We need a driverless reach truck for small and mid-size warehouses that can't find drivers for the late shift. We'd build about 120 a year and sell them through our dealers, who also deliver and service them. It's a mid-priced machine: cost matters, but a truck that stops work costs the customer more. It has to carry 1,500 kg at a 500 mm load centre, or 1,350 kg at 600 mm. The top rack beam is at 3.6 m, and a full lift should take no more than 30 s. Pallets are 800 x 1,200 and 1,000 x 1,200 mm, entered from the short side. Their openings are 100 mm high and start 22 mm above the floor. Some have boards all round the bottom, and they get picked up off the floor as well as from racks.

Aisles are tight. Keep it under 2.6 m long with forks, under 1.2 m wide, and turning within a 1.9 m radius. It has to pass 3.2 m doors. Dealers' lorries have 2.2 m of headroom, though anything that unbolts easily may travel separately. Upper floors limit the empty truck to 2.2 t with its battery. Floors are dry indoor concrete, out of level by up to 5 mm across the truck.

People walk the same aisles, so design for ISO 3691-4, and for ISO 22915-3 stability with its 4 % slope. It should travel at 1.2 m/s or more, and charge without anyone plugging it in. It navigates by reflectors on the walls, which it must see from at least 2.5 m up. Stay with 48 V and 9.4 kW of motors in all, because that's what the dealers' chargers and service kit suit.

## Design

**What the load asks**

A pallet on a 3.6 m beam has its deck's underside at 3.72 m. With 100 mm to lift it clear, the forks must reach 3.82 m. Pallets with closed bottoms can't be entered by legs, and legs wide enough to straddle a 1,000 mm pallet would break the 1.2 m width. So the fork face must come out past the leg tips, and the load then hangs ahead of the load wheels. That is the worst case for balance.

**The whole mast moves**

The legs carry rails, and the mast rolls out 610 mm on them. The fork face goes from 286 to 896 mm ahead of the datum, and the legs end at 885. A fixed mast with a scissor on the fork carriage is the alternative. It would hang the load 610 mm further from the mast. With 1,350 kg at 600 mm, the load acts 947 mm ahead of the lift chains, so each inner-stage roller takes 13.2 kN x 0.947 / 0.325 / 2 = 19 kN. With the scissor that becomes 32 kN, at full height too.

Two 40/25 mm cylinders move the mast. At 8 MPa they pull 2 x 766 mm² x 8 = 12 kN. Moving about 2,180 kg up a 4 % slope takes 0.9 kN plus rolling drag. One central cylinder doesn't fit: only about 370 mm lies between the turning drive unit and the mast, less than the stroke alone. The pair passes on either side of the drive unit, whose case cover swings at 159 mm radius while the barrels begin at 163.

**Three stages under 2.2 m**

A two-stage mast would need half of the 3.74 m lift, 1.87 m, plus 0.4 m for the carriage's rollers. That is about 2.3 m closed, too tall for the lorry. Three stages close to 1,910 mm. A central ram first lifts the carriage 1,400 mm, then two side rams raise the stages by 2 x 1,300 mm. The fork tops end at 4,085 mm.

The side rams lift the inner stage and its load at twice their own speed: (2 x 1,830 + 161 kg) x 9.81 = 37.5 kN. Two 40 mm plungers give 40 kN at 16 MPa, so 14.9 MPa is needed before friction. The central ram needs 2 x 1,688 x 9.81 / 3,848 mm² = 8.6 MPa, or 8.7 with its own rod and head. On a common line it therefore rises first without a sequence valve. Its chain carries 16.6 kN against a breaking load of 98 kN.

**A battery that also balances**

Reached out, 1,500 kg acts 581 mm ahead of the load wheels: 872 kg m. At the 600 mm centre, 1,350 kg gives 919. The truck restores about 1,416 by the mass estimate, and sag and play take about 150.

Twenty-four lead-gel cells weigh 454 kg and sit 1,080 mm behind the load wheels, worth 490 kg m. A lithium pack of the same 11.5 kWh, at roughly 115 kg, would give up about 366, more than the 347 left over at the 600 mm centre, and would need ballast. Lead is also cheaper.

**Drive and steering on one axis**

The traction motor stands on the steering axis and stays fixed to the frame, so its power cables never twist. A spur pair (19:57) and a bevel pair (6:39) give 19.5:1. The motor's 12.5 N m becomes 12.5 x 19.5 x 0.93 = 227 N m, or about 2 kN at the tyre. Rolling 3,450 kg at 2 % drag takes 0.7 kN. At 2,300 rpm the 230 mm wheel runs at 1.4 m/s. The price is that steering on the spot also rolls the gears, so the traction motor must follow the steering.

About 12 kN stands on the drive wheel. Turning it at rest takes roughly 0.8 x 12,000 x 0.021 m = 200 N m. The 400 W gear motor gives 1.27 x 50 x 5.67 x 0.85 = 306.

Drive wheel and load wheels make three rigid points. Two sprung castors steady the corners. They drop 8 mm and rise 16, and press lightly so that the drive wheel keeps its grip. Shims over them come out as the drive tyre wears.

**Forks that sink between the legs**

The fork carriage is 499 mm wide and passes between the legs with 6.3 mm on each side. This brings the blades' tops down to 85 mm and their undersides to 34, inside the pallet's opening.

Each arm is a 101.6 x 50.8 mm bar of 42CrMo4, bent hot, then hardened and tempered with its eye and lug welded on. At the heel, 6.62 kN x 625 mm / 43,700 mm³ = 95 MPa in plain bending. The inside of the bend bears more, so the forks are proof-loaded.

Two short rams behind the heels tilt the forks from 2° down to 4° up. They must hold 13.2 kN x 0.66 m = 8.7 kN m plus the forks' own weight, and give 2 x 1,385 mm² x 16 MPa x 0.3 m = 13.3.

**Plate, bar and few tools**

At 120 a year, frame and mast are mostly S355 plate, cut by laser, plasma or flame, with sawn channel and bar, and nearly all of it is welded. Steps and laps leave room for fillet welds. Stub holes in the reach carriage's sides and the fork carriage's roller plates are drilled on the mill, so that the rollers line up. The 32 mm drive plate has its bores for slewing ring and both motors milled in one set-up. It is then bolted on shims rather than welded, so that heat can't warp it.

Gear case and pan are sand-cast iron, with draft and machined joints, because their pockets would be slow to weld and bore. Spur gears are hobbed, and covers are bent sheet. Only the stepped deck is formed, in ABS over a simple plug.

Motors, gear motor, slewing ring, bevel gears, cylinders, rollers, chain and sensors are bought.

**One pump, and lines that follow the mast**

A 6 kW pump motor serves lift, reach and tilt through one valve block. With 3 kW for traction and 0.4 for steering, the total is 9.4 kW. The tank holds 11.7 L, and all rams together take 6.6.

Seat valves hold every ram, and each side ram has its own hose-burst valve. The central ram's isn't in the model yet. Hoses and cables leave on the left in loops long enough for the reach stroke. They then run over pulleys at 55 mm radius, where the chosen thermoplastic hose allows 45.

**Seeing people and reflectors**

Three safety scanners and two contact bumpers cover the rear, the sides, the way ahead and the space between the legs. Pallets must ride above the side scanners' 180 mm plane, or they block it. The 32 N m brake gives about 5.4 kN at the tyre. That stops a loaded truck from 1.4 m/s in some 0.63 m if the tyre grips. That takes a friction of 0.45, and more when braking forks first, which takes weight off the drive wheel. Response time adds to the distance and is still to be worked out.

The navigation scanner stands on a post with its window at 2.86 m, above the closed mast. A raised mast blocks part of its forward view, and the truck then creeps at 0.3 m/s.

**Building and servicing it**

Wheels, power electronics, drive unit and pump go into the painted frame. The outer mast rolls in from the front and is nutted to the reach rods. The inner stage enters the middle one from below, which is why the middle foot tie is bolted. Both then drop into the outer mast. Forks, cabinet, post, battery and covers follow.

The post comes off with four bolts. The battery charges through side contacts, and leaves to the right through a gate, on acetal strips.

**Check against the brief**

- Load: reach and tilt forces are met on paper. Main lift isn't shown: it has only 7 % in hand at 16 MPa. Friction must be worked out, and may call for thicker plungers.
- Top beam: met, 4,085 mm against 3,820.
- Full lift: met by calculation, 1,400 / 150 + 2,600 / 200 = 22 s against 30.
- Pallets: entry met, blades at 34 to 85 mm in an opening of 22 to 122. Reached out, the fork face clears the leg tips by only 11 mm, and by about 1 mm at a floor pallet's deck with the forks tilted fully down. Play can use up that 1 mm, so the control must bar down-tilt there.
- Length: met, 2,336 mm against 2,600 with the mast in.
- Width: met, 1,060 mm against 1,200 over the bumpers.
- Turning radius: met, 1.67 m against 1.9.
- Doors: met, 2,886 mm against 3,200 with the mast down.
- Lorry: met, 1,910 mm against 2,200 with the post off.
- Mass: about 1,950 kg against 2,200 by estimate; to be weighed.
- Floor: met, the castors drop 8 mm against 5.
- Stability: not shown yet, estimated at 4.2 %, or 4.1 % at the 600 mm centre, against 4 %. This is the thinnest margin, and it is to be tested. Weighed masses must confirm it first, or ballast be added. Sideways stability has no sum yet.
- ISO 3691-4: to be assessed and tested, braking included.
- Speed: met, 1.4 m/s against 1.2 with the mast in and the forks low.
- Charging: the side contacts are drawn, but the station isn't in the model yet. Running time must be worked out.
- Reflector view: height met at 2.86 m against 2.5, except ahead when the mast is up. The reflector layout must make up for that.
- 48 V and 9.4 kW: met.
- Price: not costed.

Reached out, each load wheel carries about 1,530 kg of its 1,570 kg rolling rating, so travel in that position stays at a creep. A load 20 mm off centre adds 1,500 x 20 / 734 = 41 kg, so the wheels need a higher rating.

design.py (build123d, millimetres) builds the pieces and their assembly, and ends with product, the parts list, where each made piece names the folder of its shop programs. Part 1 of 6:

FILE: design.py
"""Driverless reach truck, 1.5 t: three-stage mast on a reach carriage, tilting forks, one steered drive wheel.

The forks point along +y, and y = 0 is 10 mm behind the body's front edge. Heights on the mast are those of the closed mast.
"""
import math
from functools import cache

from build123d import *


# Stock plate
T2, T2_3, T2_7, T3, T5, T6, T8, T10, T13, T16, T19, T25, T32 = 1.9, 2.28, 2.66, 3.04, 4.76, 6.35, 7.94, 9.53, 12.7, 15.88, 19.05, 25.4, 31.75
TUBE_WALL = 3.175
CLEAR = {3: 3.4, 4: 4.5, 5: 5.5, 6: 6.6, 8: 9, 10: 11, 12: 13.5, 16: 17, 20: 21}
PITCH = {3: 0.5, 4: 0.7, 5: 0.8, 6: 1, 8: 1.25, 10: 1.5, 12: 1, 14: 1.5, 16: 2, 20: 2.5, 22: 1.5}  # M12, M14 and M22 are fine threads
BLIND = {6: 14, 8: 18, 10: 22}  # depth of blind threads
TAP_DRILL = {4: 3.3, 5: 4.2, 6: 5, 8: 6.8, 10: 8.5, 12: 11, 14: 12.5, 22: 20.5}
CLINCH = {4: (5.4, 7.9), 5: (6.4, 8.7)}  # self-clinching nuts: hole in the sheet, body
HOUSING_FIT, SHAFT_FIT, BUSH_FIT, DOWEL_FIT = 0.03, 0.015, 0.08, 0.01  # interference: N7 bores, ground m6 seats, bronze bushes, m6 dowels
LEAD_IN, SHIM = 0.8, 0.5
SIDES = (-1, 1)

REACH = 610  # brings the fork face 11 mm past the leg tips
MAIN_STROKE, MAIN_OUT = 1300, 360
FREE_LIFT = 1400
TILT_DOWN, TILT_UP = 2, 4
# Rated 1500 kg at 500 mm, or 1350 kg at 600 mm. Reached out at 4 m, with the mast's sag and play, the truck stands the 4 % slope of ISO 22915-3.

# Body
HALF_W, BODY_Z, BODY_TOP, FRONT_Y, REAR_Y = 445, 50, 903, 10, -765
INNER_W = HALF_W - T13
CORNER_Y, CORNER_R, BOW_X, BOW_R = -720, 115, 160, 400
REAR_SLOPE = (CORNER_Y - REAR_Y) / (HALF_W - BOW_X)
SKIRT_Y, SKIRT_TOP, DIP_Z, DIP_END = -604, 357, 265, 250
SIDE_OUTLINE = [(FRONT_Y, BODY_Z, 10), (FRONT_Y, 770, 10), (-100, 785, 6), (-108, 940, 10), (-144, 940, 6), (-144, BODY_TOP, 4), (-462, 916, 30),
                (-665, 855, 25), (-672, 722, 12), (-542, 705, 20), (-556, 400, 40), (SKIRT_Y, SKIRT_TOP), (SKIRT_Y, BODY_Z)]
WALL_Y, BULK_Y = -117, -412  # the battery bay lies between them
BAY_Y = BULK_Y - T10
LANE_X, LANE_D = 416, 22  # hoses and cables pass to the left of the battery
LANES = {"scanners": 400, "lift": 470, "tilt": 520, "carriage": 570, "mast": 620}
GATE_Y, GATE_Z, GATE_SCREWS = (-442, -82), (146, 898), [(-429, 180), (-429, 520), (-506, 860), (-97, 345), (-97, 735)]  # the battery slides out to the right
PLUG_WAY_Y, PLUG_WAY_Z = -492, (715, 880)  # behind the gate a hand reaches the battery plug
CHARGE_AT, CHARGE = (-490, 475), (64, 180, 18)
FAN_AT, FAN, FAN_WAY = (-484, 622), (80, 38), 76  # draws floor air up past motors, tank and inverters: 0.7 kW warms it by 20 K
FAN_SCREWS = [(x, y) for x in (-35.75, 35.75) for y in (-35.75, 35.75)]
LEDGE_X, LEDGE_SCREWS = 403, [(415, -180), (415, -360)]
HOOD_Y, HOOD_LAP, HOOD_TOP = -525, 15, 815
HOOD_SCREWS = [(-542, 380), (-570, 775)]
DECK_Y, DECK_WALL = -478, 3
DECK_RIM, DECK_TOP, DECK_STEP, DECK_BOSS = HOOD_TOP + 1, 848, 878, 912
DECK_SCREW, ARM_TOP, APRON_SCREW_Y = (345, -560), 812, -492
GAUGE_AT, MAIN_SWITCH_AT, CONTROL_FUSE_AT, DECK_BUTTONS = (-50, -570), (300, -600), (358, -615), [(60, -570), (140, -570)]
DECK_RIBS_X, DECK_RIBS_Y, DECK_RIB_R, DECK_RIB_H = (-370, -195), (-610, -650), 12, 7
DISCONNECTOR = (70, 56, 62)
BUMPER_H, BUMPER_T, BUMPER_Y, BUMPER_GAP = 60, 85, -540, 37
BUMPER_Z, BUMPER_LEAD = 70, (280, 120)
BUMPER_SIDE_SCREW, BUMPER_REAR_SCREWS, SCANNER_LEAD, LEAD_WAY = -575, (90, 290), (80, 112), 16
STRAP_X, STRAP_W, STRAP_Z, STRAP_SCREWS_Z = 125, 30, (BUMPER_Z + BUMPER_H / 2, 228), (130, 210)
SCANNER, SCANNER_SCREWS = (60, 50, 78), [(-18, 0), (18, 0)]  # side, height of the base, height in all
FOOT_SCANNER_Y, SHELF_Z, SCANNER_ROOF, SCANNER_GUARD_SCREW = REAR_Y - 35, 60, (65, 145), (52, 122)  # scanner and guard end 20 mm behind the bumper's face
GUARD_Y, GUARD_Z = (-150, 235), (165, 310)
RIGHT_GUARD_Y = WALL_Y + 5  # ends ahead of the battery's way
GUARD_SCREWS = [(-95, 190), (-95, 285), (-10, 237)]
# The side scanners hang head down and sweep level, 180 mm over the floor and above the legs: ahead, between the legs and along each side.
SIDE_SCANNER_Y, SIDE_SCANNER_Z, SCANNER_SHELF = 175, 245, (64, 72)
STOP_Z, SIDE_STOP_Y, SOUNDER_X, SOUNDER_Z = 616, -605, -332, 765
BUTTON_HOLE = 22.5  # IEC 60947-5-1, D22

# Legs
LEG_Z, LEG_H, LEG_X, LEG_FLANGE, LEG_BAR, LEG_END, LEG_TIP = 63, 88.9, 256, 57.15, 57.15, 720, 885
LEG_TOP, LEG_MID, WEB_X = LEG_Z + LEG_H, LEG_Z + LEG_H / 2, LEG_X + LEG_FLANGE
LEG_OUT, LEG_EDGE = WEB_X + LEG_BAR, 3
LOAD_D, LOAD_W, LOAD_Y, LOAD_AXLE = 140, 100, 815, 25
WHEEL_BEARING = (LOAD_AXLE, 62, 17)  # 6305
CHEEK_PAD, CHEEK_LAP = 50.8, 80
WHEEL_GAP, WHEEL_SHIM = LEG_BAR + CHEEK_PAD, 3.9  # the shim packs are picked to suit the gap as welded
LOAD_X, WHEEL_OUT = WEB_X + WHEEL_GAP / 2, WEB_X + WHEEL_GAP
KEEPER_SCREWS = [(-18, 28), (18, 28)]
CASTER_AT, CASTER_H, CASTER_D, CASTER_TRAIL = (340, -535), 190, 100, 35
CASTER_SCREWS = [(x, y) for x in (-52, 52) for y in (-40, 40)]
# A castor's arm drops 8 mm and rises 16. It presses with 0.45 kN as it stands and 0.77 kN at its stop, so that the drive wheel keeps its grip.
# One shim comes out over each castor for every 3 mm that the drive tyre wears.
CASTER_PIVOT, CASTER_STOP, CASTER_SWING = (-40, -125), (5, -96), (-6, 12)
CASTER_TOP, CASTER_SHIMS = (132, 108), 3
CASTER_SPRING, CASTER_SPRING_Y, CASTER_SADDLE, CASTER_CROWN = (25, 34), 22, -78, -24

# Drive and steering
STEER_Y, WHEEL_D, WHEEL_W = -587, 230, 75
AXLE_Z, WHEEL_WEB, WHEEL_PCD = WHEEL_D / 2, (-34, -22), 76
SPUR_M, PINION_TEETH, SPUR_TEETH = 2, 19, 57
BEVEL_M, BEVEL_TEETH, CROWN_TEETH, BEVEL_ANGLE = 3.5, 6, 39, 25
BEVEL_FORM, BEVEL_RATIO = (1.2, 0.7, 1.9), CROWN_TEETH / BEVEL_TEETH  # the pinion's addendum, dedendum and tooth thickness, in modules
BEVEL_R, CROWN_R, CROWN_TOE = BEVEL_M * BEVEL_TEETH / 2, BEVEL_M * CROWN_TEETH / 2, 46
SHAFT_X = SPUR_M * (PINION_TEETH + SPUR_TEETH) / 2
BACKLASH = 0.07  # in modules
MOTOR_HUB, STEER_HUB, SPUR_HUB_D = (32, 18), (42, 20), 42  # diameter and length
MOTOR_KEY, STEER_KEY, SPUR_KEY = 36, 40, 32  # their flanks bear 65, 105 and 110 MPa at peak torque
RING_M, RING_TEETH, STEER_TEETH, STEER_REDUCER = 3, 102, 18, 50
STEER_X = -RING_M * (RING_TEETH + STEER_TEETH) / 2
CASE_X, CASE_R, CHAMBER_R, CHAMBER_FLOOR, CASE_TOP, DRAFT = (42, 128), 86, 74, 56, 238, 1.5
# The first axle bearing lies in the case's nose, under the tyre, and takes 1.11 times the wheel's load: 34000 km at 12 kN.
AXLE_BEARING, AXLE_BEARINGS_X, SEAL_D = (35, 62, 18, 18, 14), (7, 78), 45  # 32007: bore, diameter, and the widths of bearing, cone and cup
SEAL_LEAD, SEAL_LEAD_ANGLE = 41.5, 20  # DIN 3760: the cone that leads the seal's lip on to its track starts at this diameter
NOSE_X, NOSE_R, FLANGE_X, AXLE_CORE = -6, 42, -8, 50
RING_GROOVE = (65, 2.15)  # DIN 472, 62 x 2
AXLE_RINGS_X = (AXLE_BEARINGS_X[0] + AXLE_BEARING[2], AXLE_BEARINGS_X[1] - RING_GROOVE[1])
SHAFT_BEARING, SHAFT_BEARINGS_Z = (25, 52, 16.25, 15, 13), (194, 230)  # 30205, back to back
CUPS_Z = (SHAFT_BEARINGS_Z[0] + SHAFT_BEARING[2] - SHAFT_BEARING[4], SHAFT_BEARINGS_Z[1] + SHAFT_BEARING[4])  # case and pan clamp cups and spacer between these
CROWN_X, CROWN_FLATS = (96, 114), 30  # a hexagon carries the wheel torque
END_WASHER = 6  # on axle and bevel shaft it clamps the bearing cones and takes the shaft's pull
OIL_PLUGS, DOWELS, DOWEL = [(0, -62), (50, 10)], [(72, -74), (72, 74)], (6, 20)  # drain and level plug; the dowels set the spur gears' centres
SHAFT_WAY, COUNTERBORE = 48, 18
COVER_R, PAN_FLOOR, PAN_TOP, GEAR_Z = 80, 250, 296, (263, 283)
CASE_SCREWS = [(x, y) for x in (56, 108) for y in (-38, 38)]
PAN_SCREWS = [(x, s * y) for x, y in ((-46, 56), (42, 68), (100, 71)) for s in SIDES]
RING_W, SLEW, SLEW_PCD, SLEW_HOLES, SLEW_SINK, SLEW_SEAT = 22, (90, 210, 25), (112, 187), 12, (14, 8.6), 12.7  # RU148G crossed roller ring: its counterbores face opposite ways
SLEW_BORE, SLEW_Z = SLEW[1] + 0.15, PAN_TOP + RING_W + 2
PLATE_Z = SLEW_Z + SLEW[2] - SLEW_SEAT
PLATE_TOP = PLATE_Z + T32
# The drive plate is finished on its own, and lies on two welded bearers; shims under its screws keep it flat.
BEARER_X, BEARER, PLATE_SHIM = 261, (38.1, 76.2), 1
BEARER_SCREWS_Y, PLATE_DOWEL_Y, PLATE_DOWEL, PLATE_SINK = (-450, -532, -613, -695), -572, (10, 40), 11
MOTOR_PILOT, MOTOR_SCREW, MOTOR_H, MOTOR_SHAFT = 150, 75, 250, 16
STEER_PILOT, STEER_SCREW, STEER_SHAFT = 70, 37, 20
STEER_PLAY = 0.02  # ISO 286 H7/h7: the pinion's ground bore slides on to the gear motor's keyed shaft
ZERO_SWITCH_AT = (0, STEER_Y - 130)

# Hydraulic supply and power electrics
PUMP_AT, MOUNT_H, BRACKET_H, PUMP_MOTOR_H = (270, -590), 20, 135, 265
MOUNTS = [(x, y) for x in (-42, 42) for y in (-100, 100)]
PUMP_PILOT, PUMP_BOLTS = 82.55, [(-53.2, 0), (53.2, 0)]  # SAE A two-bolt flange
PUMP_Z = PLATE_TOP + MOUNT_H + BRACKET_H
# 11.7 L of oil. All rams together take 6.6 L, which leaves 140 mm over the suction and 80 mm over the return pipe's end.
TANK_AT, TANK, BAFFLE_Y, BAFFLE_H = (-315, -588), (165.1, 203.2, 410), -32, 130
TANK_SCREWS = [(-60, 117), (-5, 117)]
FILTER_SCREWS = [(0, -46), (0, 46)]
FILTER_AT, FILLER_AT, SUCTION_AT, RETURN_PIPE = (25, 15), (-10, -62), (-74, 25), 335
WAY_AT, WAY_D = (215, -452), 44  # cable ways through the drive plate
VALVE_AT, VALVE = (-165, 490), (140, 120, 62)
VALVE_SCREWS = [(x, z) for x in (-58, 58) for z in (-48, 48)]
PRESSURE_PORT = (30, 21)  # on the block's right face, in the lift line
HEAT_X, HEAT_Z = 325, (635, 815)
HEAT_SCREWS = [(x, z) for x in (-20, 305) for z in (645, 805)] + [(-314, 645), (-314, 805)]
POWER_Z = 725
INVERTER, INVERTERS_X = (155, 150, 58), (-112, 112)
STEER_DRIVE, STEER_DRIVE_X = (100, 130, 50), -252
CONTACTOR, CONTACTOR_X = (56, 110, 56), 232
FUSE, FUSE_X = (30, 100, 34), 290
PLUG, PLUG_AT = (68, 150, 36), (393, 745)
CELL, CELL_PITCH, TRAY = (196, 47, 686), (197, 47.2), (801, 289, 716)  # 2 PzV 240
# The battery is charged in place. For service a powered extractor hooks into its eye and draws it over two acetal strips, with about 1 kN.
TRAY_Y, FLOOR_TOP = (WALL_Y + BULK_Y) / 2, LEG_TOP + T10
TRAY_Z, EYE_Z = FLOOR_TOP + T6, 200
SLIDE, SLIDES_AT, SLIDE_SCREWS = (800, 40), [(0, TRAY_Y + s * 95) for s in SIDES], [(x, 0) for x in (-387, -129, 129, 387)]

# Mast
RAIL_H, RAIL_W, RAIL_T, RAIL_Y = 127, 44.45, 15.875, -5
MAST_Y, STAGE_PITCH = RAIL_Y + RAIL_H / 2, 48
OUTER_X = 320
MIDDLE_X, INNER_X, CARRIAGE_X = (OUTER_X - k * STAGE_PITCH for k in (1, 2, 3))
BASE_Z, BASE_Y, RAM_SPIGOT = 156, 130, 24
BASE_TOP = BASE_Z + T25
OUTER_Z, MIDDLE_Z, INNER_Z = (BASE_TOP, 1850), (186, 1886), (110, 1910)
# At the rated load a mast roller takes up to 21 kN on 25 mm of tread, and a reach roller 22 kN on 37 mm: under 810 MPa, where S355 tracks bear 820.
MIDDLE_ROLLERS, INNER_ROLLERS, CARRIAGE_ROLLERS = (231, 528), (231, 556), (160, 465)
MAST_ROLLER, REACH_ROLLER, ROLLER_EDGE = (30, 94.9, 28), (35, 69.5, 40), 1.5  # bore, diameter and width
ROLLER_SHIM, ROLLER_PLAY, STUB_HOLE, REACH_STUB_HOLE = 1, 0.5, 25, 32  # the shims set the side play
STUB_COLLAR = STAGE_PITCH - RAIL_T - ROLLER_PLAY - MAST_ROLLER[2] - ROLLER_SHIM
TIE_H, TIE_T, TIE_R, TIE_Y = 88.9, 15.875, 50, -100
OUTER_TIE_X, OUTER_TIES_Z = 315, (640, 1645)
# The middle stage's head carries all that is lifted, 18 kN on each sheave: under 110 MPa in tie and ears, and under 90 at their welds.
MIDDLE_TIE_H, MIDDLE_TIE_R, EAR_GUSSET_Y = 101.6, 70, RAIL_Y - 4
MIDDLE_TIE_Z = MIDDLE_Z[1] - MIDDLE_TIE_H
TIE_HOLE, OUTER_TIE_HOLES_X, TOP_TIE_HOLE_Z = 12, (-220, 220), 85
TIE_IN = TIE_Y + TIE_T
RAM_X, RAM_D, RAM_ROD, RAM_TOP, COLLAR_Z = 355, 60, 40, 1820, 1690
EAR_Z = MIDDLE_Z[1] - T32
RAM_PORT, RAM_BOSS, RAM_TEE = 880, (26, 14), (26, 28)  # height of a ram's one port; its boss's diameter and height; the tee's branch and half its run
CHAIN_H, CHAIN_W = 18, 30.8  # leaf chain BL644, ISO 4347 LH1244: depth of its plates, width over its pins
SHEAVE_R, SHEAVE_W, SHEAVE_GROOVE = 60, 44, 33  # ISO 4347 asks 1.05 x the chain's width between the flanges
SHEAVE_BEARING, SHEAVE_RING = (30, 55, 34), (58, 2.15)  # SL04 5006 PP, 50 kN dynamic, for 18 and 33 kN; groove of DIN 472, 55 x 2
KEEPER_R = SHEAVE_R + CHAIN_H / 2 + 3  # the chain guards stand here, too near the flanges for a chain to pass
SHEAVE_X, CHAIN_Y, SHEAVE_Z = 160, -61, MIDDLE_Z[1] - SHEAVE_R
WINDOW_W, WINDOW_Y, WINDOW_R, WINDOW_WALL = 148, (CHAIN_Y - 24, CHAIN_Y + 24), 10, 15  # each sheave runs in a window of the middle tie, on a pin in both its walls
MIDDLE_TIE_Y, PIN_Y, PULLEY_SOCKET = WINDOW_Y[0] - T32, (WINDOW_Y[0] - 27, WINDOW_Y[1] + WINDOW_WALL), 12  # the pins go in from the front
PIN_SCREW_Y, PIN_SCREW_SINK, PIN_GROOVE = WINDOW_Y[0] - 17, 25, 25
FOOT_TIE_X, FOOT_TIE_Z, FOOT_TIE_H, FOOT_TIE_SCREWS = MIDDLE_X - 22, MIDDLE_Z[0] + 11, 85, (16, 69)  # bolted, since the inner stage goes in from below
SHELF_AT, MID_TIE_Z, TOP_TIE_H = 375, 970, 105
FREE_Y, FREE_D, FREE_ROD, FREE_TOP, FREE_LUG_Z = 86, 80, 50, 1245, 1130
HEAD_Z, HEAD_PIN_Z, HEAD_GAP, HEAD_GUARD = 1255, 1347, 24, 48
MAIN_PULLEY_W, HEAD_PULLEY_W, PULLEY_R, PULLEY_COLLAR = 44, 26, 55, 4
STOP_GAP, STOP_BLOCK, STOP_SCREWS = 6, (36, 70), [(0, -18), (0, 18)]  # bolted end stops, which stand that far beyond the strokes' ends
SHOULDER_Z, CARRIAGE_STOP_X, STAGE_STOP_X, STAGE_STOP_IN = 420, 158, 250, 54
CARRIAGE_STOP_Z, STAGE_STOP_Z = (z + STOP_GAP + STOP_BLOCK[1] / 2 for z in (SHOULDER_Z + FREE_LIFT, SHELF_AT + T19 + MAIN_STROKE))
REACH_X, REACH_ROLLERS, TRACK_H = LEG_X - 4, (-372, 96), 101.6
TRACK_END = REACH_ROLLERS[1] + REACH + 34  # the track runs on past the front roller's last place
TRACK_Z, REACH_COLLAR = LEG_TOP - TRACK_H / 2, WEB_X - RAIL_T - ROLLER_PLAY - REACH_ROLLER[2] - ROLLER_SHIM - REACH_X
# A reach side's rear roller pulls with 11.6 kN: 63 MPa where the side runs out from under the mast base.
REACH_SIDE_Z, RUN_OUT_Y = (40, 147), (TIE_Y - 44, TIE_Y - 4)
GUSSET_X, GUSSET_TOP = OUTER_X - RAIL_W + 4, 480
MAST_LINES, CLAMP_W, CLAMP_H = ((15, 14), (29.5, 9), (41, 8)), 24, 48  # lift hose, tilt hose and cable in their clamps: height and diameter
LOOP_LINES, LOOP_CLAMP_H = (*MAST_LINES, (50, 5)), 56  # the lowest clamp also holds the lead of the mast's safety sensors
HEAD_LINES_X, CLAMP_OFFSET, CARRIAGE_CLAMP_Z, CARRIAGE_CLAMP_H = (44.5, 56), 20, 340, 36
REACH_RAM_X, REACH_RAM_Y, REACH_RAM_D, REACH_BAR_Y = 188, (-738, -62), 50, -58  # two rams, one each side of the drive wheel
# Each reach ram hangs in a ball at the bulkhead and in a spherical bearing at the bar, so that its gland takes no side load.
REACH_BALL, REACH_SOCKET, REACH_SOCKET_SCREWS = 60, (72, 84, 20), [(x, z) for x in (-24, 24) for z in (-31, 31)]
ROD_BEARING, ROD_RING = (20, 35, 16, 12, 29), (37, 1.6)  # GE 20: bore, diameter, widths of inner and outer ring, ball; groove of DIN 472, 35 x 1.5
REACH_BALL_Y, ROD_BEARING_Y, REACH_THREAD, REACH_WASHER = BULK_Y + REACH_SOCKET[2] / 2, REACH_BAR_Y + T19 / 2, 30, 4
CAP_PORT, ROD_PORT, REACH_BOSS = REACH_RAM_Y[0] + 14, REACH_RAM_Y[1] - 35, (20, 10)
WIRE_BOX, REACH_WIRE_Z, LIFT_WIRE_AT = (90, 60, 70), 95, (305, 165)
STAGE_SWITCH, STAGE_SWITCH_AT = (58, 26, 36), (150, -51)  # senses the middle stage's foot tie across 4 mm, until the main lift starts
REACH_SWITCH_AT, REACH_SWITCH_GAP, REACH_SIDE_Y = (REACH_X - T25 / 2, LEG_MID), 2, BULK_Y + 8  # senses the end of the right reach side across that gap, when the mast is in
REACH_WAYS = [(-130, REACH_WIRE_Z), (130, REACH_WIRE_Z)]  # rod-side hose and sensor lead

# Fork carriage and forks
CROSS_Y, CHEEK_X, CARRIAGE_TOP = 168, 237, 470  # the carriage's sides sink between the legs
ROLLER_PLATE_X, RIB_Z, RIB_DEPTH = CARRIAGE_X - T25, 195, 36
SHAFT_D, SHAFT_GROOVE, PIVOT, PIVOT_R, EYE_D, BUSH = 40, 35, (226, 420), 36, 57, (40, 46, 30)
# Solid arms, hardened and tempered to 800 MPa of yield: the heel bears 140 MPa at the rated load, and 420 at the proof load of ISO 2330.
FORK_X, FORK_W, FORK_H, FORK_L, FORK_TAPER, FORK_TIP_H = 130, 101.6, 50.8, 1200, 300, 25
FORK_FACE, FORK_TOP, SHANK_TOP, HEEL_R, TIP_R, TIP_BEVEL = 286, 85, PIVOT[1] + 28, 26, 20, 3
FORK_BACK, FORK_TIP, FORK_Z, FORK_MID, EYE_L = FORK_FACE - FORK_H, FORK_FACE + FORK_L, FORK_TOP - FORK_H, FORK_X + FORK_W / 2, CHEEK_X - 1 - FORK_X
EYE_STEP = (PIVOT[0] + EYE_D / 2, PIVOT[1] - 27)  # the eye is welded into this step in the shank's back
TIP_SENSOR_Z, TIP_SENSOR_L, TIP_WAY = FORK_TOP - FORK_TIP_H / 2, 36, 20
FORK_GROOVE, GROOVE_CUTTER, TIP_WAY_Y = 5, 50, FORK_TIP - TIP_SENSOR_L - 1 - TIP_WAY / 2  # the tip sensor's lead is potted into a groove in the inner flank
GROOVE_Y = (FORK_FACE + 90, TIP_WAY_Y - FORK_W / 2)
TILT_X, TILT_Y, TILT_Z, TILT_BAR_Y, TILT_PIN, TILT_EYE_W = 117, 46, 120, FORK_BACK - 22, 30, 24
LIVE_LUG_Z, TILT_PISTON, TILT_PORT = 280, 48, 36
LASER_Z, LASER, LASER_EYE = 70, (110, 60, 55), FORK_TOP + 7  # it scans just over the blades, where a pallet on the floor has its blocks
TILT_SENSOR_AT, TILT_SENSOR = (FORK_FACE - FORK_H / 2, 250), (36, 70, 18)

# Cabinet
CAB_X, CAB_FRONT, CAB_REAR, CAB_TOP, DOOR_Y, DOOR_Z = 430, -146, -475, 1450, -448, 965
CAB_FLOOR, CAB_ROOF = BODY_TOP + T3, CAB_TOP - T5
SCREEN_AT, SCREEN = (0, 1259), (290, 242)
SCREEN_SCREWS = [(x, z) for x in (-137, 137) for z in (-113, 113)]
DOOR_BUTTONS = {"stop": (-110, 1046), "key": (20, 1055), "mode": (81, 1055), "reset": (228, 1301)}
FLAP_AT, FLAP_SCREWS = (236, 1198), [(0, -45), (0, 45)]
HINGES_Z, HINGE_Y, HINGE_OUT, DOOR_SWING = (1062, 1365), DOOR_Y + 0.5, 6, 90
LEAF_SCREWS, DOOR_LEAF_SCREWS = ([(y, z) for z in (-11, 11)] for y in (-420, -461))
DOOR_TOP, DOOR_POST_Y = CAB_ROOF - 2, (DOOR_Y + 2, DOOR_Y + 38)
STAY_AT, STAY_W, STAY_SLEEVE = ((-236, -461), (-100, -432)), 20, (5.3, 10, 8)  # the door stay's pins, on the door and under the roof
STAY_PAD = (10.5, 22, 5.5)  # squeezed 0.5 mm on to the stay, it holds the door with about 10 N at its edge
LAMPS_X, LAMPS_Y = (185, 265, 345), -420
VISOR_Y, VISOR_OUT, VISOR_H, VISOR_SCREWS = (-456, -166), 42, 50, [(412, -416), (412, -206)]
LINE_LAMP_AT, LINE_LAMP_SCREWS = (-250, 1418), (-50, 50)
BACK_PLATE_X, BACK_PLATE_Z, BACK_PLATE_Y = 390, (968, 1410), CAB_FRONT - 12
BACK_PLATE_SCREWS = [(x, z) for x in (-370, 370) for z in (985, 1390)]
PANEL_Y, STANDOFF_HOLES = BACK_PLATE_Y - T2_7, {3: 4.2, 4: 7.1, 5: 7.1}
DIN_Z, DIN_L = 1290, 660  # EN 60715 top-hat rail, 35 x 7.5
DIN_UNITS = {"Converter": (-270, 85), "Fuse block": (-185, 75), "Safety controller": (-80, 110), "Network switch": (150, 45), "Wireless client": (230, 40)}
COMPUTER_AT, COMPUTER = (-200, 1070), (260, 150, 70)
BOARD_AT, BOARD, BOARD_T = (180, 1070), (160, 100), 1.6
BOARD_SCREWS = [(x, y) for x in (-75, 0, 75) for y in (-45, 45)]
BOARD_OUTLETS, BOARD_INLETS = [(x, -42) for x in (-60, -45, -30, -15, 15, 30, 45, 60)], [(-55, 42), (-25, 42), (-72, -14)]

# Scanner post
POST_Y, POST, POST_Z, POST_TOP, COLUMN_D, COLUMN_AT, POST_SHELF_Z = -240, 76.2, 1612, 2658, 19.05, 50, 1745
POST_OUTLET_Z, POST_WAY = POST_SHELF_Z + 30, 36  # cable ways
COLUMNS = [(x, y) for x in (-COLUMN_AT, COLUMN_AT) for y in (-COLUMN_AT, COLUMN_AT)]
NAV, NAV_SCREWS = (140, 160, 62), [(x, y) for x in (-55, 55) for y in (-55, 55)]  # side, height of body, height of head
BEACON_X, BEACON_D, BEACON_BASE, BEACON_DOME, BEACON_SCREWS = -160, 115, 150, 115, [(0, -40), (0, 40)]
SHELF_LEFT, SHELF_REAR = -225, -190
CAMERA_AT, CAMERA, CAMERA_TILT = (-185, 125), (70, 100, 80), 35
SPOT_SCREWS = [(-25, -172), (25, -172)]
SPOT_AT, SPOT_D, SPOT_TILT = (-258, -66), 105, 50

UP, DOWN, AHEAD, BACK, RIGHT, LEFT = (0, 0, 1), (0, 0, -1), (0, 1, 0), (0, -1, 0), (1, 0, 0), (-1, 0, 0)
CUT = Mode.SUBTRACT


# ---------------------------------------------------------------- features
def outline(points, mode=Mode.ADD):
    """A closed outline through (x, y) or (x, y, corner radius)."""
    corners = []
    for before, p, after in zip([points[-1], *points], points, [*points[1:], points[0]]):
        at = Vector(p[:2])
        u, v = (Vector(before[:2]) - at).normalized(), (Vector(after[:2]) - at).normalized()
        r, half = p[2] if len(p) > 2 else 0, math.acos(max(-1, u.dot(v))) / 2
        corners.append([at + u * (r / math.tan(half)), at + (u + v).normalized() * (r / math.sin(half) - r), at + v * (r / math.tan(half))] if r else [at])
    edges = []
    for corner, following in zip(corners, [*corners[1:], corners[0]]):
        if len(corner) > 1:
            edges.append(Edge.make_three_point_arc(*corner))
        if (following[0] - corner[-1]).length > 1e-6:
            edges.append(Edge.make_line(corner[-1], following[0]))
    face = Face(Wire(edges))
    add(face if face.normal_at().Z > 0 else -face, mode=mode)


def beside(points, gap):
    """The line that runs at gap to the left of an open line of (x, y[, radius])."""
    line = []
    for k, p in enumerate(points):
        ways = [(Vector(b[:2]) - Vector(a[:2])).normalized() for a, b in zip(points[max(k - 1, 0):], points[max(k - 1, 0) + 1:k + 2])]
        left = [Vector(-w.Y, w.X) for w in ways]
        at = Vector(p[:2]) + (left[0] + left[-1]) * (gap / (1 + left[0].dot(left[-1])))
        line.append((at.X, at.Y, p[2] - math.copysign(1, ways[0].cross(ways[-1]).Z) * gap) if len(p) > 2 else (at.X, at.Y))
    return line


def strip(points, thickness):
    """The section of a bent sheet, which lies to the left of the line."""
    outline([*points, *beside(points, thickness)[::-1]])


def both_halves(points):
    """An outline from its right half, given from the bottom up."""
    return [*points, *[(-p[0], *p[1:]) for p in points[::-1]]]


def panel(x0, x1, y0, y1, r=0, mode=Mode.ADD):
    outline([(x0, y0, r), (x1, y0, r), (x1, y1, r), (x0, y1, r)], mode)


def holes(d, spots):
    with Locations(*spots):
        Circle(d / 2, mode=CUT)


def block(x0, x1, y0, y1, z0, z1, r=0, mode=Mode.ADD):
    with BuildSketch(Plane.XY.offset(z0)) as base:
        panel(x0, x1, y0, y1, r)
    extrude(base.sketch, z1 - z0, dir=UP, mode=mode)


def rod(d, z0, z1, places=((0, 0),), mode=Mode.ADD):
    """A round boss, or with mode=CUT a hole, from z0 to z1 along each place's z."""
    with Locations(*places), Locations((0, 0, (z0 + z1) / 2)):
        Cylinder(d / 2, abs(z1 - z0), mode=mode)


def turned(profile, mode=Mode.ADD):
    """A profile of (radius, z[, corner radius]), revolved about z."""
    with BuildSketch(Plane.XZ) as half:
        outline(profile)
    revolve(half.sketch, Axis.Z, mode=mode)


def tap(d, depth, places):
    """Blind tapped holes into each place's -z, with their pilot drilled three pitches deeper."""
    rod(d, 0, -depth, places, CUT)
    rod(TAP_DRILL[d], 0, -depth - 3 * PITCH[d], places, CUT)


def lead_in(d, places):
    """A chamfer on the mouth of a bore that runs into each place's -z."""
    with Locations(*places):
        Cone(d / 2 - 1, d / 2 + LEAD_IN, LEAD_IN + 1, align=(Align.CENTER, Align.CENTER, Align.MAX), mode=CUT)


def both_ends(z0, z1):
    return [aim((0, 0, z0), DOWN), level(z1)]


def steps(*lengths, bore=0, edge=LEAD_IN):
    """The profile of a stepped shaft, from (diameter, z0, z1) of each length; both ends have a lead-in."""
    points = [(d / 2, z) for d, z0, z1 in lengths for z in (z0, z1)]
    (r0, z0), (r1, z1) = points[0], points[-1]
    inside = [(bore / 2 + edge, z1), (bore / 2, z1 - edge), (bore / 2, z0 + edge), (bore / 2 + edge, z0)] if bore else [(0, z1), (0, z0)]
    return [(r0 - edge, z0), (r0, z0 + edge), *points[1:-1], (r1, z1 - edge), (r1 - edge, z1), *inside]


def teeth(module, count, angle=20, addendum=1, dedendum=1.25, thickness=math.pi / 2):
    """The outline of an involute gear, with a tooth on +x."""
    pitch = module * count / 2
    base, root, tip = pitch * math.cos(math.radians(angle)), pitch - dedendum * module, pitch + addendum * module
    involute = lambda r: math.tan(math.acos(min(base / r, 1))) - math.acos(min(base / r, 1))
    half = lambda r: (thickness - BACKLASH) * module / (2 * pitch) + involute(pitch) - involute(r)
    point = lambda r, a: Vector(r * math.cos(a), r * math.sin(a))
    start, step, edges = max(base, root), 2 * math.pi / count, []
    for a in (k * step for k in range(count)):
        for s in SIDES:
            edges.append(Edge.make_three_point_arc(*(point(r, a + s * half(r)) for r in (start, (start + tip) / 2, tip))))
            if start > root:
                edges.append(Edge.make_line(point(root, a + s * half(start)), point(start, a + s * half(start))))
        edges.append(Edge.make_three_point_arc(*(point(tip, a + s * half(tip)) for s in (-1, 0, 1))))
        edges.append(Edge.make_three_point_arc(*(point(root, b) for b in (a + half(start), a + step / 2, a + step - half(start)))))
    face = Face(Wire.combine(edges)[0])
    add(face if face.normal_at().Z > 0 else -face)


KEYS = {16: (5, 5, 3), 20: (6, 6, 3.5), 25: (8, 7, 4)}  # DIN 6885: width, height, depth in the shaft


def keyway_top(d):
    w, h, depth = KEYS[d]
    return d / 2 + h - depth + 0.3


def keyway(d, z0, z1):
    block(0, keyway_top(d), -KEYS[d][0] / 2, KEYS[d][0] / 2, z0, z1, mode=CUT)


def key_seat(d, z, length):
    w, h, depth = KEYS[d]
    with BuildSketch(Plane((d / 2 - depth, 0, z), UP, RIGHT)) as seat:
        SlotOverall(length, w)
    extrude(seat.sketch, h, dir=RIGHT, mode=CUT)


# ---------------------------------------------------------------- places
def aim(origin, z=UP, x=None):
    """A place at origin whose z points along z."""
    return Location(Plane(origin, x or (AHEAD if abs(z[0]) > 0.99 else Vector(RIGHT) - Vector(z) * Vector(z).X), z))


def lengthwise(x):
    """For a plate drawn in (y, z), its thickness toward +x."""
    return aim((x, 0, 0), RIGHT)


def crosswise(y):
    """For a plate drawn in (x, z), its thickness toward -y."""
    return aim((0, y, 0), BACK)


def level(z):
    return Pos(0, 0, z)


def upright_pair(x, thickness):
    return [lengthwise(-x - thickness), lengthwise(x)]


def level_pair(z, thickness):
    return [level(z + thickness) * Rot(0, 180, 0), level(z)]


def spots(place, points, z=0, flip=False):
    """Places on a face: the points of its pattern, z along its normal."""
    return [place * Pos(x, y, z) * Rot(180 * flip, 0, 0) for x, y in points]


def round_pattern(d, count, first=0):
    return [(d / 2 * math.cos(math.radians(first + 360 * k / count)), d / 2 * math.sin(math.radians(first + 360 * k / count))) for k in range(count)]


def slew_holes(ring):
    return round_pattern(SLEW_PCD[ring], SLEW_HOLES, 180 / SLEW_HOLES)


def moved(at, points):
    return [(at[0] + x, at[1] + y) for x, y in points]


def mirrored(points):
    return [(s * x, y) for s in SIDES for x, y in points]


def ears(size):
    """The fixing holes of a boxed unit: four at the corners of a wide one, two on a narrow one."""
    return [(x, s * (size[1] / 2 - 7)) for x in ((-size[0] / 2 + 10, size[0] / 2 - 10) if size[0] > 90 else (0,)) for s in SIDES]


def wings(size):
    return [(s * (size[0] / 2 - 8), 0) for s in SIDES]


def rear_line(y, inset=0):
    """The body's rear in plan, from y on the left round to y on the right."""
    left = [(-HALF_W, y), (-HALF_W, CORNER_Y, CORNER_R), (-BOW_X, REAR_Y, BOW_R)]
    return beside(both_halves(left), inset)


def on_rear(x, z, inset=0):
    """A place on the body's rear, facing out."""
    slope = REAR_SLOPE * (abs(x) > BOW_X)
    out = Vector(math.copysign(slope, x), -1, 0).normalized()
    return aim(Vector(x, REAR_Y + slope * (abs(x) - BOW_X), z) - out * inset, tuple(out))


def on_side(s, y, z, x=HALF_W):
    return aim((s * x, y, z), (s, 0, 0))


def on_hood(x, z):
    return Pos(0, 1, 0) * on_rear(x, z, T13)


# ---------------------------------------------------------------- frame
def make_left_side_plate():
    with BuildPart() as p:
        with BuildSketch():
            outline(SIDE_OUTLINE)
            holes(CLEAR[5], HOOD_SCREWS)
            holes(8, GUARD_SCREWS)
            holes(6, [(BUMPER_SIDE_SCREW, BUMPER_Z)])
        extrude(amount=T13)
    return p.part


def make_right_side_plate():
    (low, high), sill, head = PLUG_WAY_Z, FLOOR_TOP - 5, BODY_TOP - T13
    with BuildPart() as p:
        add(make_left_side_plate())
        with BuildSketch():
            outline([(BULK_Y, sill, 5), (WALL_Y, sill, 5), (WALL_Y, head, 5), (BULK_Y, head, 4), (BULK_Y, high, 4), (PLUG_WAY_Y, high, 15), (PLUG_WAY_Y, low, 15), (BULK_Y, low, 5)])
        extrude(amount=T13, mode=CUT)
        rod(8, 0, T13, GATE_SCREWS, CUT)
        rod(6, 0, T13, moved(CHARGE_AT, ears(CHARGE)), CUT)
        rod(40, 0, T13, [CHARGE_AT], CUT)
        rod(FAN_WAY, 0, T13, [FAN_AT], CUT)
        rod(CLEAR[4], 0, T13, moved(FAN_AT, FAN_SCREWS), CUT)
    return p.part


def make_fan():
    side, depth = FAN
    with BuildPart() as p:
        block(-side / 2, side / 2, -side / 2, side / 2, -depth, 0, 4)
        rod(FAN_WAY, -depth, 0, mode=CUT)
        rod(36, -depth, -2)
        with Locations((0, 0, -depth / 2)), PolarLocations(FAN_WAY / 4 + 8, 7):
            Box(FAN_WAY / 2 - 14, 1.5, 24, rotation=(40, 0, 0))
        tap(4, 14, spots(Pos(), FAN_SCREWS))
    return p.part


def make_fan_guard():
    with BuildPart() as p:
        with BuildSketch():
            for d in range(FAN_WAY + 2, 10, -14):
                Circle(d / 2)
                Circle(d / 2 - 1.6, mode=CUT)
            for angle in (45, -45):
                Rectangle(2 * math.hypot(*FAN_SCREWS[0]), 3, rotation=angle)
            with Locations(*FAN_SCREWS):
                Circle(4.2)
            holes(CLEAR[4], FAN_SCREWS)
        extrude(amount=1.6)
    return p.part


def make_battery_gate():
    (rear, front), (low, top) = GATE_Y, GATE_Z
    with BuildPart() as p:
        with BuildSketch():
            outline([(rear, low, 8), (RIGHT_GUARD_Y - 2, low, 4), (RIGHT_GUARD_Y - 2, GUARD_Z[1] + 2, 6), (front, GUARD_Z[1] + 2, 4), (front, 755, 8), (WALL_Y + 8, 785, 8), (WALL_Y + 8, top, 6),
                     (PLUG_WAY_Y - 28, top, 10), (PLUG_WAY_Y - 28, PLUG_WAY_Z[0] - 20, 8), (rear, PLUG_WAY_Z[0] - 20, 6)])
            holes(CLEAR[8], GATE_SCREWS)
            with Locations((TRAY_Y, 380)), GridLocations(0, 22, 1, 5):
                SlotOverall(170, 11, mode=CUT)  # air inlets
        extrude(amount=T5)
    return p.part


def make_charge_contacts():
    w, h, d = CHARGE
    with BuildPart() as p:
        add(boxed_unit((w, h, d - 2), 6))
        for s in SIDES:
            block(-22, 22, s * 38 - 28, s * 38 + 28, d - 2, d, 4)
        rod(38, -T13, 0)
    return p.part


def dip(drop=0, mode=CUT):
    """All that lies above the dip in the skirt's top edge, cut square to the plate."""
    facet = math.atan(REAR_SLOPE)
    bow = BOW_R * math.tan(facet / 2)
    rise = (SKIRT_TOP - DIP_Z) / (DIP_END - BOW_X + bow)
    sections = []
    for x, z in both_halves([(-DIP_END, SKIRT_TOP), (-BOW_X - bow * math.cos(facet), DIP_Z + 2 * bow * rise), (bow - BOW_X, DIP_Z)]):
        with BuildSketch(Plane(on_rear(x, z - drop) * lengthwise(0)), mode=Mode.PRIVATE) as section:
            panel(0, 120, -20, 20)
        sections.append(section.sketch)
    loft(sections, ruled=True, mode=mode)


def make_skirt():
    with BuildPart() as p:
        with BuildSketch(Plane.XY.offset(BODY_Z)):
            strip(rear_line(SKIRT_Y), T13)
        extrude(amount=SKIRT_TOP - BODY_Z)
        dip()
        fixings = [*((x, BUMPER_Z) for x in BUMPER_REAR_SCREWS), *((STRAP_X, z) for z in STRAP_SCREWS_Z), SCANNER_GUARD_SCREW]
        rod(6, 1, -T13 - 1, [on_rear(*at) for at in mirrored(fixings)], CUT)
        rod(LEAD_WAY, 1, -T13 - 1, skirt_ways(), CUT)
    return p.part


def skirt_ways():
    return [on_rear(*at) for at in (SCANNER_LEAD, *mirrored([BUMPER_LEAD]))]


def lanes():
    """Notches in a cross wall's left edge, which the side plate closes."""
    with Locations(*[(-INNER_W, z) for z in LANES.values()]):
        SlotCenterToCenter(2 * (INNER_W - LANE_X), LANE_D, mode=CUT)


def make_bulkhead():
    with BuildPart() as p:
        with BuildSketch():
            panel(-INNER_W, INNER_W, LEG_Z, BODY_TOP)
            outline([(300, BODY_TOP), (300, 845, 10), (INNER_W, 845), (INNER_W, BODY_TOP)], CUT)  # the battery's leads come out with it
            for s in SIDES:
                holes(REACH_RAM_D + 3, [(s * REACH_RAM_X, LEG_MID)])
                with Locations((s * REACH_RAM_X, LEG_MID)):
                    panel(-REACH_BOSS[0] / 2 - 2, REACH_BOSS[0] / 2 + 2, 0, REACH_RAM_D / 2 + REACH_BOSS[1] + 3, 3, CUT)  # the ram's port passes here
                holes(10, moved((s * REACH_RAM_X, LEG_MID), REACH_SOCKET_SCREWS))
            lanes()
            holes(LANE_D, REACH_WAYS)
            holes(12, [REACH_SWITCH_AT])
            holes(8, moved(VALVE_AT, VALVE_SCREWS))
            holes(6, HEAT_SCREWS + moved(PLUG_AT, ears(PLUG)))
            holes(5, moved((0, REACH_WIRE_Z), wings(WIRE_BOX)))
        extrude(amount=T10)
    return p.part


def make_front_wall():
    with BuildPart() as p:
        with BuildSketch():
            panel(-INNER_W, INNER_W, FLOOR_TOP, BODY_TOP)
            with Locations((0, BODY_TOP - 32)), GridLocations(150, 22, 5, 2):
                SlotOverall(125, 11, mode=CUT)  # battery vents, 135 cm2, above the tray's rim
            lanes()
        extrude(amount=T10)
    return p.part


def make_battery_floor():
    with BuildPart() as p:
        with BuildSketch():
            panel(-INNER_W, INNER_W, BULK_Y, WALL_Y + T10)
            with Locations(*mirrored([(REACH_X - T25 / 2, 0)])):
                panel(-T25 / 2 - 4, T25 / 2 + 4, RUN_OUT_Y[0], TIE_Y, 5, CUT)  # room for the reach sides' run-out
            holes(20, mirrored([(100, TRAY_Y)]))  # drains
            holes(4, slide_screws())
        extrude(amount=T10)
    return p.part


def slide_screws():
    return [screw for at in SLIDES_AT for screw in moved(at, SLIDE_SCREWS)]


def make_slide_strip():
    with BuildPart() as p:
        with BuildSketch():
            RectangleRounded(*SLIDE, 3)
        extrude(amount=T6)
        with Locations(*spots(level(T6), SLIDE_SCREWS)):
            CounterSinkHole(CLEAR[4] / 2, 5.5, counter_sink_angle=90)  # the heads lie 1 mm down
    return p.part


def battery_stop(outer, thickness):
    with BuildPart() as p:
        with BuildSketch():
            panel(TRAY[0] / 2 + 2, outer, TRAY_Y - 100, TRAY_Y + 100)
        extrude(amount=thickness)
    return p.part


def make_battery_stop():
    return battery_stop(INNER_W, T19)


def make_gate_stop():
    return battery_stop(HALF_W, T13)


def make_ledge():
    with BuildPart() as p:
        with BuildSketch():
            panel(LEDGE_X, INNER_W, BULK_Y, WALL_Y)
            holes(8, LEDGE_SCREWS)
        extrude(amount=T13)
    return p.part


def drive_plate_blank():
    with BuildPart() as p:
        with BuildSketch():
            outline(both_halves([(130, -740, 40), (345, -708, 50), (420, -640, 40), (420, BAY_Y - 3, 10)]))
            holes(MOTOR_PILOT, [(0, STEER_Y)])
            holes(STEER_PILOT, [(STEER_X, STEER_Y)])
            with Locations(*mirrored([(WAY_AT[0], BAY_Y)])):
                SlotCenterToCenter(2 * (BAY_Y - WAY_AT[1]), WAY_D, 90, mode=CUT)
        extrude(amount=T32)
    return p.part

def make_drive_plate():
    with BuildPart() as p:
        add(drive_plate_blank())
        rod(SLEW_BORE, 0, SLEW_SEAT, [(0, STEER_Y)], CUT)  # centres the slewing ring on the motor's register
        lead_in(SLEW_BORE, [aim((0, STEER_Y, 0), DOWN)])
        lead_in(MOTOR_PILOT, [Pos(0, STEER_Y, T32)])
        lead_in(STEER_PILOT, [Pos(STEER_X, STEER_Y, T32)])
        rod(10, 0, T32, moved((0, STEER_Y), round_pattern(2 * MOTOR_SCREW * math.sqrt(2), 4, 45)), CUT)
        rod(8, 0, T32, moved((STEER_X, STEER_Y), round_pattern(2 * STEER_SCREW * math.sqrt(2), 4, 45)) + moved((0, STEER_Y), slew_holes(1)) + moved(PUMP_AT, MOUNTS) + moved(TANK_AT, TANK_SCREWS), CUT)
        rod(12, 0, T32, [ZERO_SWITCH_AT], CUT)
        rod(CLEAR[10], 0, T32, plate_screws(), CUT)
        rod(COUNTERBORE, T32 - PLATE_SINK, T32, plate_screws(), CUT)
        rod(PLATE_DOWEL[0] - DOWEL_FIT, 0, T32, mirrored([(BEARER_X, PLATE_DOWEL_Y)]), CUT)
    return p.part


def plate_screws():
    return mirrored([(BEARER_X, y) for y in BEARER_SCREWS_Y])


def bearer_length(x):
    """From the bulkhead to the skirt, at x outside the bearer's middle."""
    return BAY_Y - REAR_Y - REAR_SLOPE * (BEARER_X + x - BOW_X) - T13 * math.hypot(1, REAR_SLOPE)


def make_plate_bearer():
    w, h = BEARER[0] / 2, BEARER[1] / 2
    with BuildPart() as p:
        with BuildSketch(Plane.XZ.offset(-h)):
            outline([(-w, 0), (w, 0), (w, bearer_length(w)), (-w, bearer_length(-w))])
        extrude(amount=2 * h)
        for s in SIDES:  # tapped from both edges, so that it serves left and right
            tap(10, BLIND[10], [aim((0, s * h, BAY_Y - y), (0, s, 0)) for y in BEARER_SCREWS_Y])
        rod(PLATE_DOWEL[0] + 0.02, -h, h, [aim((0, 0, BAY_Y - PLATE_DOWEL_Y), AHEAD)], CUT)
    return p.part


def make_caster_plate():
    with BuildPart() as p:
        with BuildSketch():
            outline([(262, BAY_Y), (262, SKIRT_Y + 2, 20), (INNER_W, SKIRT_Y + 2), (INNER_W, BAY_Y)])
            holes(8, moved(CASTER_AT, CASTER_SCREWS))
        extrude(amount=T19)
    return p.part


def make_deck_arm():
    y, top = DECK_SCREW[1], DECK_STEP - DECK_WALL
    with BuildPart() as p:
        with BuildSketch():
            outline([(BAY_Y, 790), (BAY_Y, ARM_TOP), (y + 14, ARM_TOP, 8), (y + 14, top), (y - 14, top), (y - 14, 790, 12)])
        extrude(amount=T13)
        tap(6, BLIND[6], [aim((y, top, T13 / 2), AHEAD), aim((APRON_SCREW_Y, ARM_TOP, T13 / 2), AHEAD)])
    return p.part


def channel(height, flange, length, stub_holes=()):
    """A channel along z, its back on y = 0 and its flanges toward +y."""
    with BuildPart() as p:
        with BuildSketch():
            panel(-height / 2, height / 2, 0, flange)
            panel(RAIL_T - height / 2, height / 2 - RAIL_T, RAIL_T, flange, mode=CUT)
        extrude(amount=length)
        if stub_holes:
            rod(STUB_HOLE, 0, RAIL_T, [aim((0, 0, z), AHEAD) for z in stub_holes], CUT)
    return p.part


def box_tube(w, h, wall, length):
    with BuildPart() as p:
        with BuildSketch():
            RectangleRounded(w, h, 2 * wall)
            RectangleRounded(w - 2 * wall, h - 2 * wall, wall, mode=CUT)
        extrude(amount=length)
    return p.part


def make_leg_channel():
    return channel(TRACK_H, LEG_FLANGE, TRACK_END - BULK_Y)


def make_leg_bar():
    with BuildPart() as p:
        with BuildSketch():
            RectangleRounded(LEG_BAR, LEG_H, LEG_EDGE)
        extrude(amount=LEG_END - BULK_Y)
    return p.part


def make_cheek_pad():
    with BuildPart() as p:
        with BuildSketch(Plane.XZ.offset(-LEG_H / 2)):
            outline([(-CHEEK_PAD / 2, 0), (CHEEK_PAD / 2, 0), (CHEEK_PAD / 2, CHEEK_LAP), (-CHEEK_PAD / 2, CHEEK_LAP + CHEEK_PAD)])
        extrude(amount=LEG_H)
    return p.part


def make_leg_gusset():
    with BuildPart() as p:
        with BuildSketch():
            panel(LEG_OUT, INNER_W, WALL_Y + 30, FRONT_Y - 10)
        extrude(amount=T10)
    return p.part


def wheel_cheek(start, keeper):
    with BuildPart() as p:
        with BuildSketch():
            outline([(start, LEG_Z), (LOAD_Y - 50, LEG_Z, 20), (LOAD_Y - 25, 40, 20), (LOAD_Y + 25, 40, 20), (LEG_TIP, 90, 15), (LEG_TIP, LEG_TOP, 12), (start, LEG_TOP)])
            holes(LOAD_AXLE, [(LOAD_Y, LOAD_D / 2)])
            if keeper:
                holes(6, moved((LOAD_Y, LOAD_D / 2), KEEPER_SCREWS))
        extrude(amount=T13)
    return p.part


def make_inner_cheek():
    return wheel_cheek(TRACK_END, False)


def make_outer_cheek():
    return wheel_cheek(LEG_END - CHEEK_LAP, True)


def make_wheel_roof():
    with BuildPart() as p:
        with BuildSketch():
            panel(WEB_X, WHEEL_OUT, LEG_END, LEG_TIP - 14)
        extrude(amount=T6)
    return p.part


def make_load_axle():
    end = WHEEL_GAP + 2 * T13
    with BuildPart() as p:
        turned(steps((LOAD_AXLE - 0.02, 0, end), (19, end, end + 5), (LOAD_AXLE - 0.02, end + 5, end + 9)))
    return p.part


def make_axle_keeper():
    with BuildPart() as p:
        with BuildSketch():
            panel(-30, 30, 9.7, 39, 4)
            holes(CLEAR[6], KEEPER_SCREWS)
        extrude(amount=T5)
    return p.part


def sleeve(bore, d, length):
    with BuildPart() as p:
        turned(steps((d, 0, length), bore=bore, edge=0.4))
    return p.part


def make_wheel_spacer():
    return sleeve(LOAD_AXLE + 0.4, 31.5, LOAD_W - 2 * WHEEL_BEARING[2])


def make_load_wheel():
    with BuildPart() as p:
        r, w, floor = (WHEEL_BEARING[1] - SHAFT_FIT) / 2, LOAD_W / 2, LOAD_W / 2 - WHEEL_BEARING[2]
        turned([(27, -floor), (r, -floor), (r, -w), (LOAD_D / 2, -w, 6), (LOAD_D / 2, w, 6), (r, w), (r, floor), (27, floor)])
        lead_in(2 * r, both_ends(-w, w))
    return p.part


def make_caster_shim():
    with BuildPart() as p:
        with BuildSketch():
            RectangleRounded(*CASTER_TOP, 10)
            holes(CLEAR[8], CASTER_SCREWS)
        extrude(amount=T3)
    return p.part


def make_caster_top():
    w, d = CASTER_TOP
    with BuildPart() as p:
        block(-w / 2, w / 2, -d / 2, d / 2, -6, 0, 10)
        rod(CLEAR[8], -6, 0, CASTER_SCREWS, CUT)
        turned([(0, -6), (0, -12), (26, -12), (26, -16), (32, -16), (32, -6)][::-1])
    return p.part


def make_caster_fork():
    """The arm's stop pins meet the rims of the two large holes."""
    (y, z), (drop, rise), arm = CASTER_PIVOT, CASTER_SWING, Vector(CASTER_STOP) - Vector(CASTER_PIVOT)
    middle, play = Vector(y, z) + arm.rotate(Axis.Z, (drop + rise) / 2), 2 * arm.length * math.sin(math.radians(rise - drop) / 4)
    with BuildPart() as p:
        turned([(0, -16.1), (32.1, -16.1), (32.1, -7), (38, -7), (38, CASTER_CROWN), (0, CASTER_CROWN)])
        block(-33, 33, -38, 44, CASTER_CROWN, CASTER_CROWN + 6)
        for x in (-33, 27):
            with BuildSketch(Plane.YZ.offset(x)):
                outline([(-38, CASTER_CROWN), (30, CASTER_CROWN), (30, z + 12, 14), (y + 8, z - 18, 14), (y - 18, z - 10, 14)])
                holes(10 + 2 * play, [middle])
            extrude(amount=6)
        rod(12, -33, 33, [aim((0, y, z), RIGHT)])
    return p.part


def make_caster_arm():
    (y, z), axle = CASTER_PIVOT, CASTER_D / 2 - CASTER_H
    with BuildPart() as p:
        block(-26.8, 26.8, 0, 44, CASTER_SADDLE - 6, CASTER_SADDLE)
        for x in (-26.8, 21):
            with BuildSketch(Plane.YZ.offset(x)):
                outline([(y - 14, z - 12, 10), (CASTER_TRAIL + 16, axle - 16, 10), (44, CASTER_SADDLE), (0, CASTER_SADDLE), (y - 14, z + 10, 10)])
                holes(12.1, [CASTER_PIVOT])
            extrude(amount=5.8)
        rod(14, -21, 21, [aim((0, CASTER_TRAIL, axle), RIGHT)])
        rod(10, 21, 33, [aim((0, *CASTER_STOP), way) for way in (LEFT, RIGHT)])
    return p.part


def make_caster_wheel():
    with BuildPart() as p:
        turned([(7.05, -20.8), (16, -20.8), (16, -20), (CASTER_D / 2, -20, 6), (CASTER_D / 2, 20, 6), (16, 20), (16, 20.8), (7.05, 20.8)])
    return p.part


# ---------------------------------------------------------------- covers and what is on them
def make_hood():
    """Laps behind the skirt's edge, so that it comes off with a short lift and a pull, buttons and all."""
    foot = SKIRT_TOP - HOOD_LAP
    with BuildPart() as p:
        with BuildSketch(Plane((0, 1, foot))) as plan:
            strip(rear_line(HOOD_Y - 1, T13), T2_3)
        extrude(amount=DIP_Z - SKIRT_TOP - 1)
        dip(HOOD_LAP, Mode.INTERSECT)
        extrude(plan.sketch, HOOD_TOP - foot)
        rod(BUTTON_HOLE, 1, -4, [on_hood(0, STOP_Z), on_hood(SOUNDER_X, SOUNDER_Z)] + [on_side(s, SIDE_STOP_Y, STOP_Z, INNER_W) for s in SIDES], CUT)
        rod(CLINCH[5][0], 1, -4, hood_screws(INNER_W), CUT)
    return p.part


def hood_screws(x):
    return [on_side(s, y, z, x) for s in SIDES for y, z in HOOD_SCREWS]
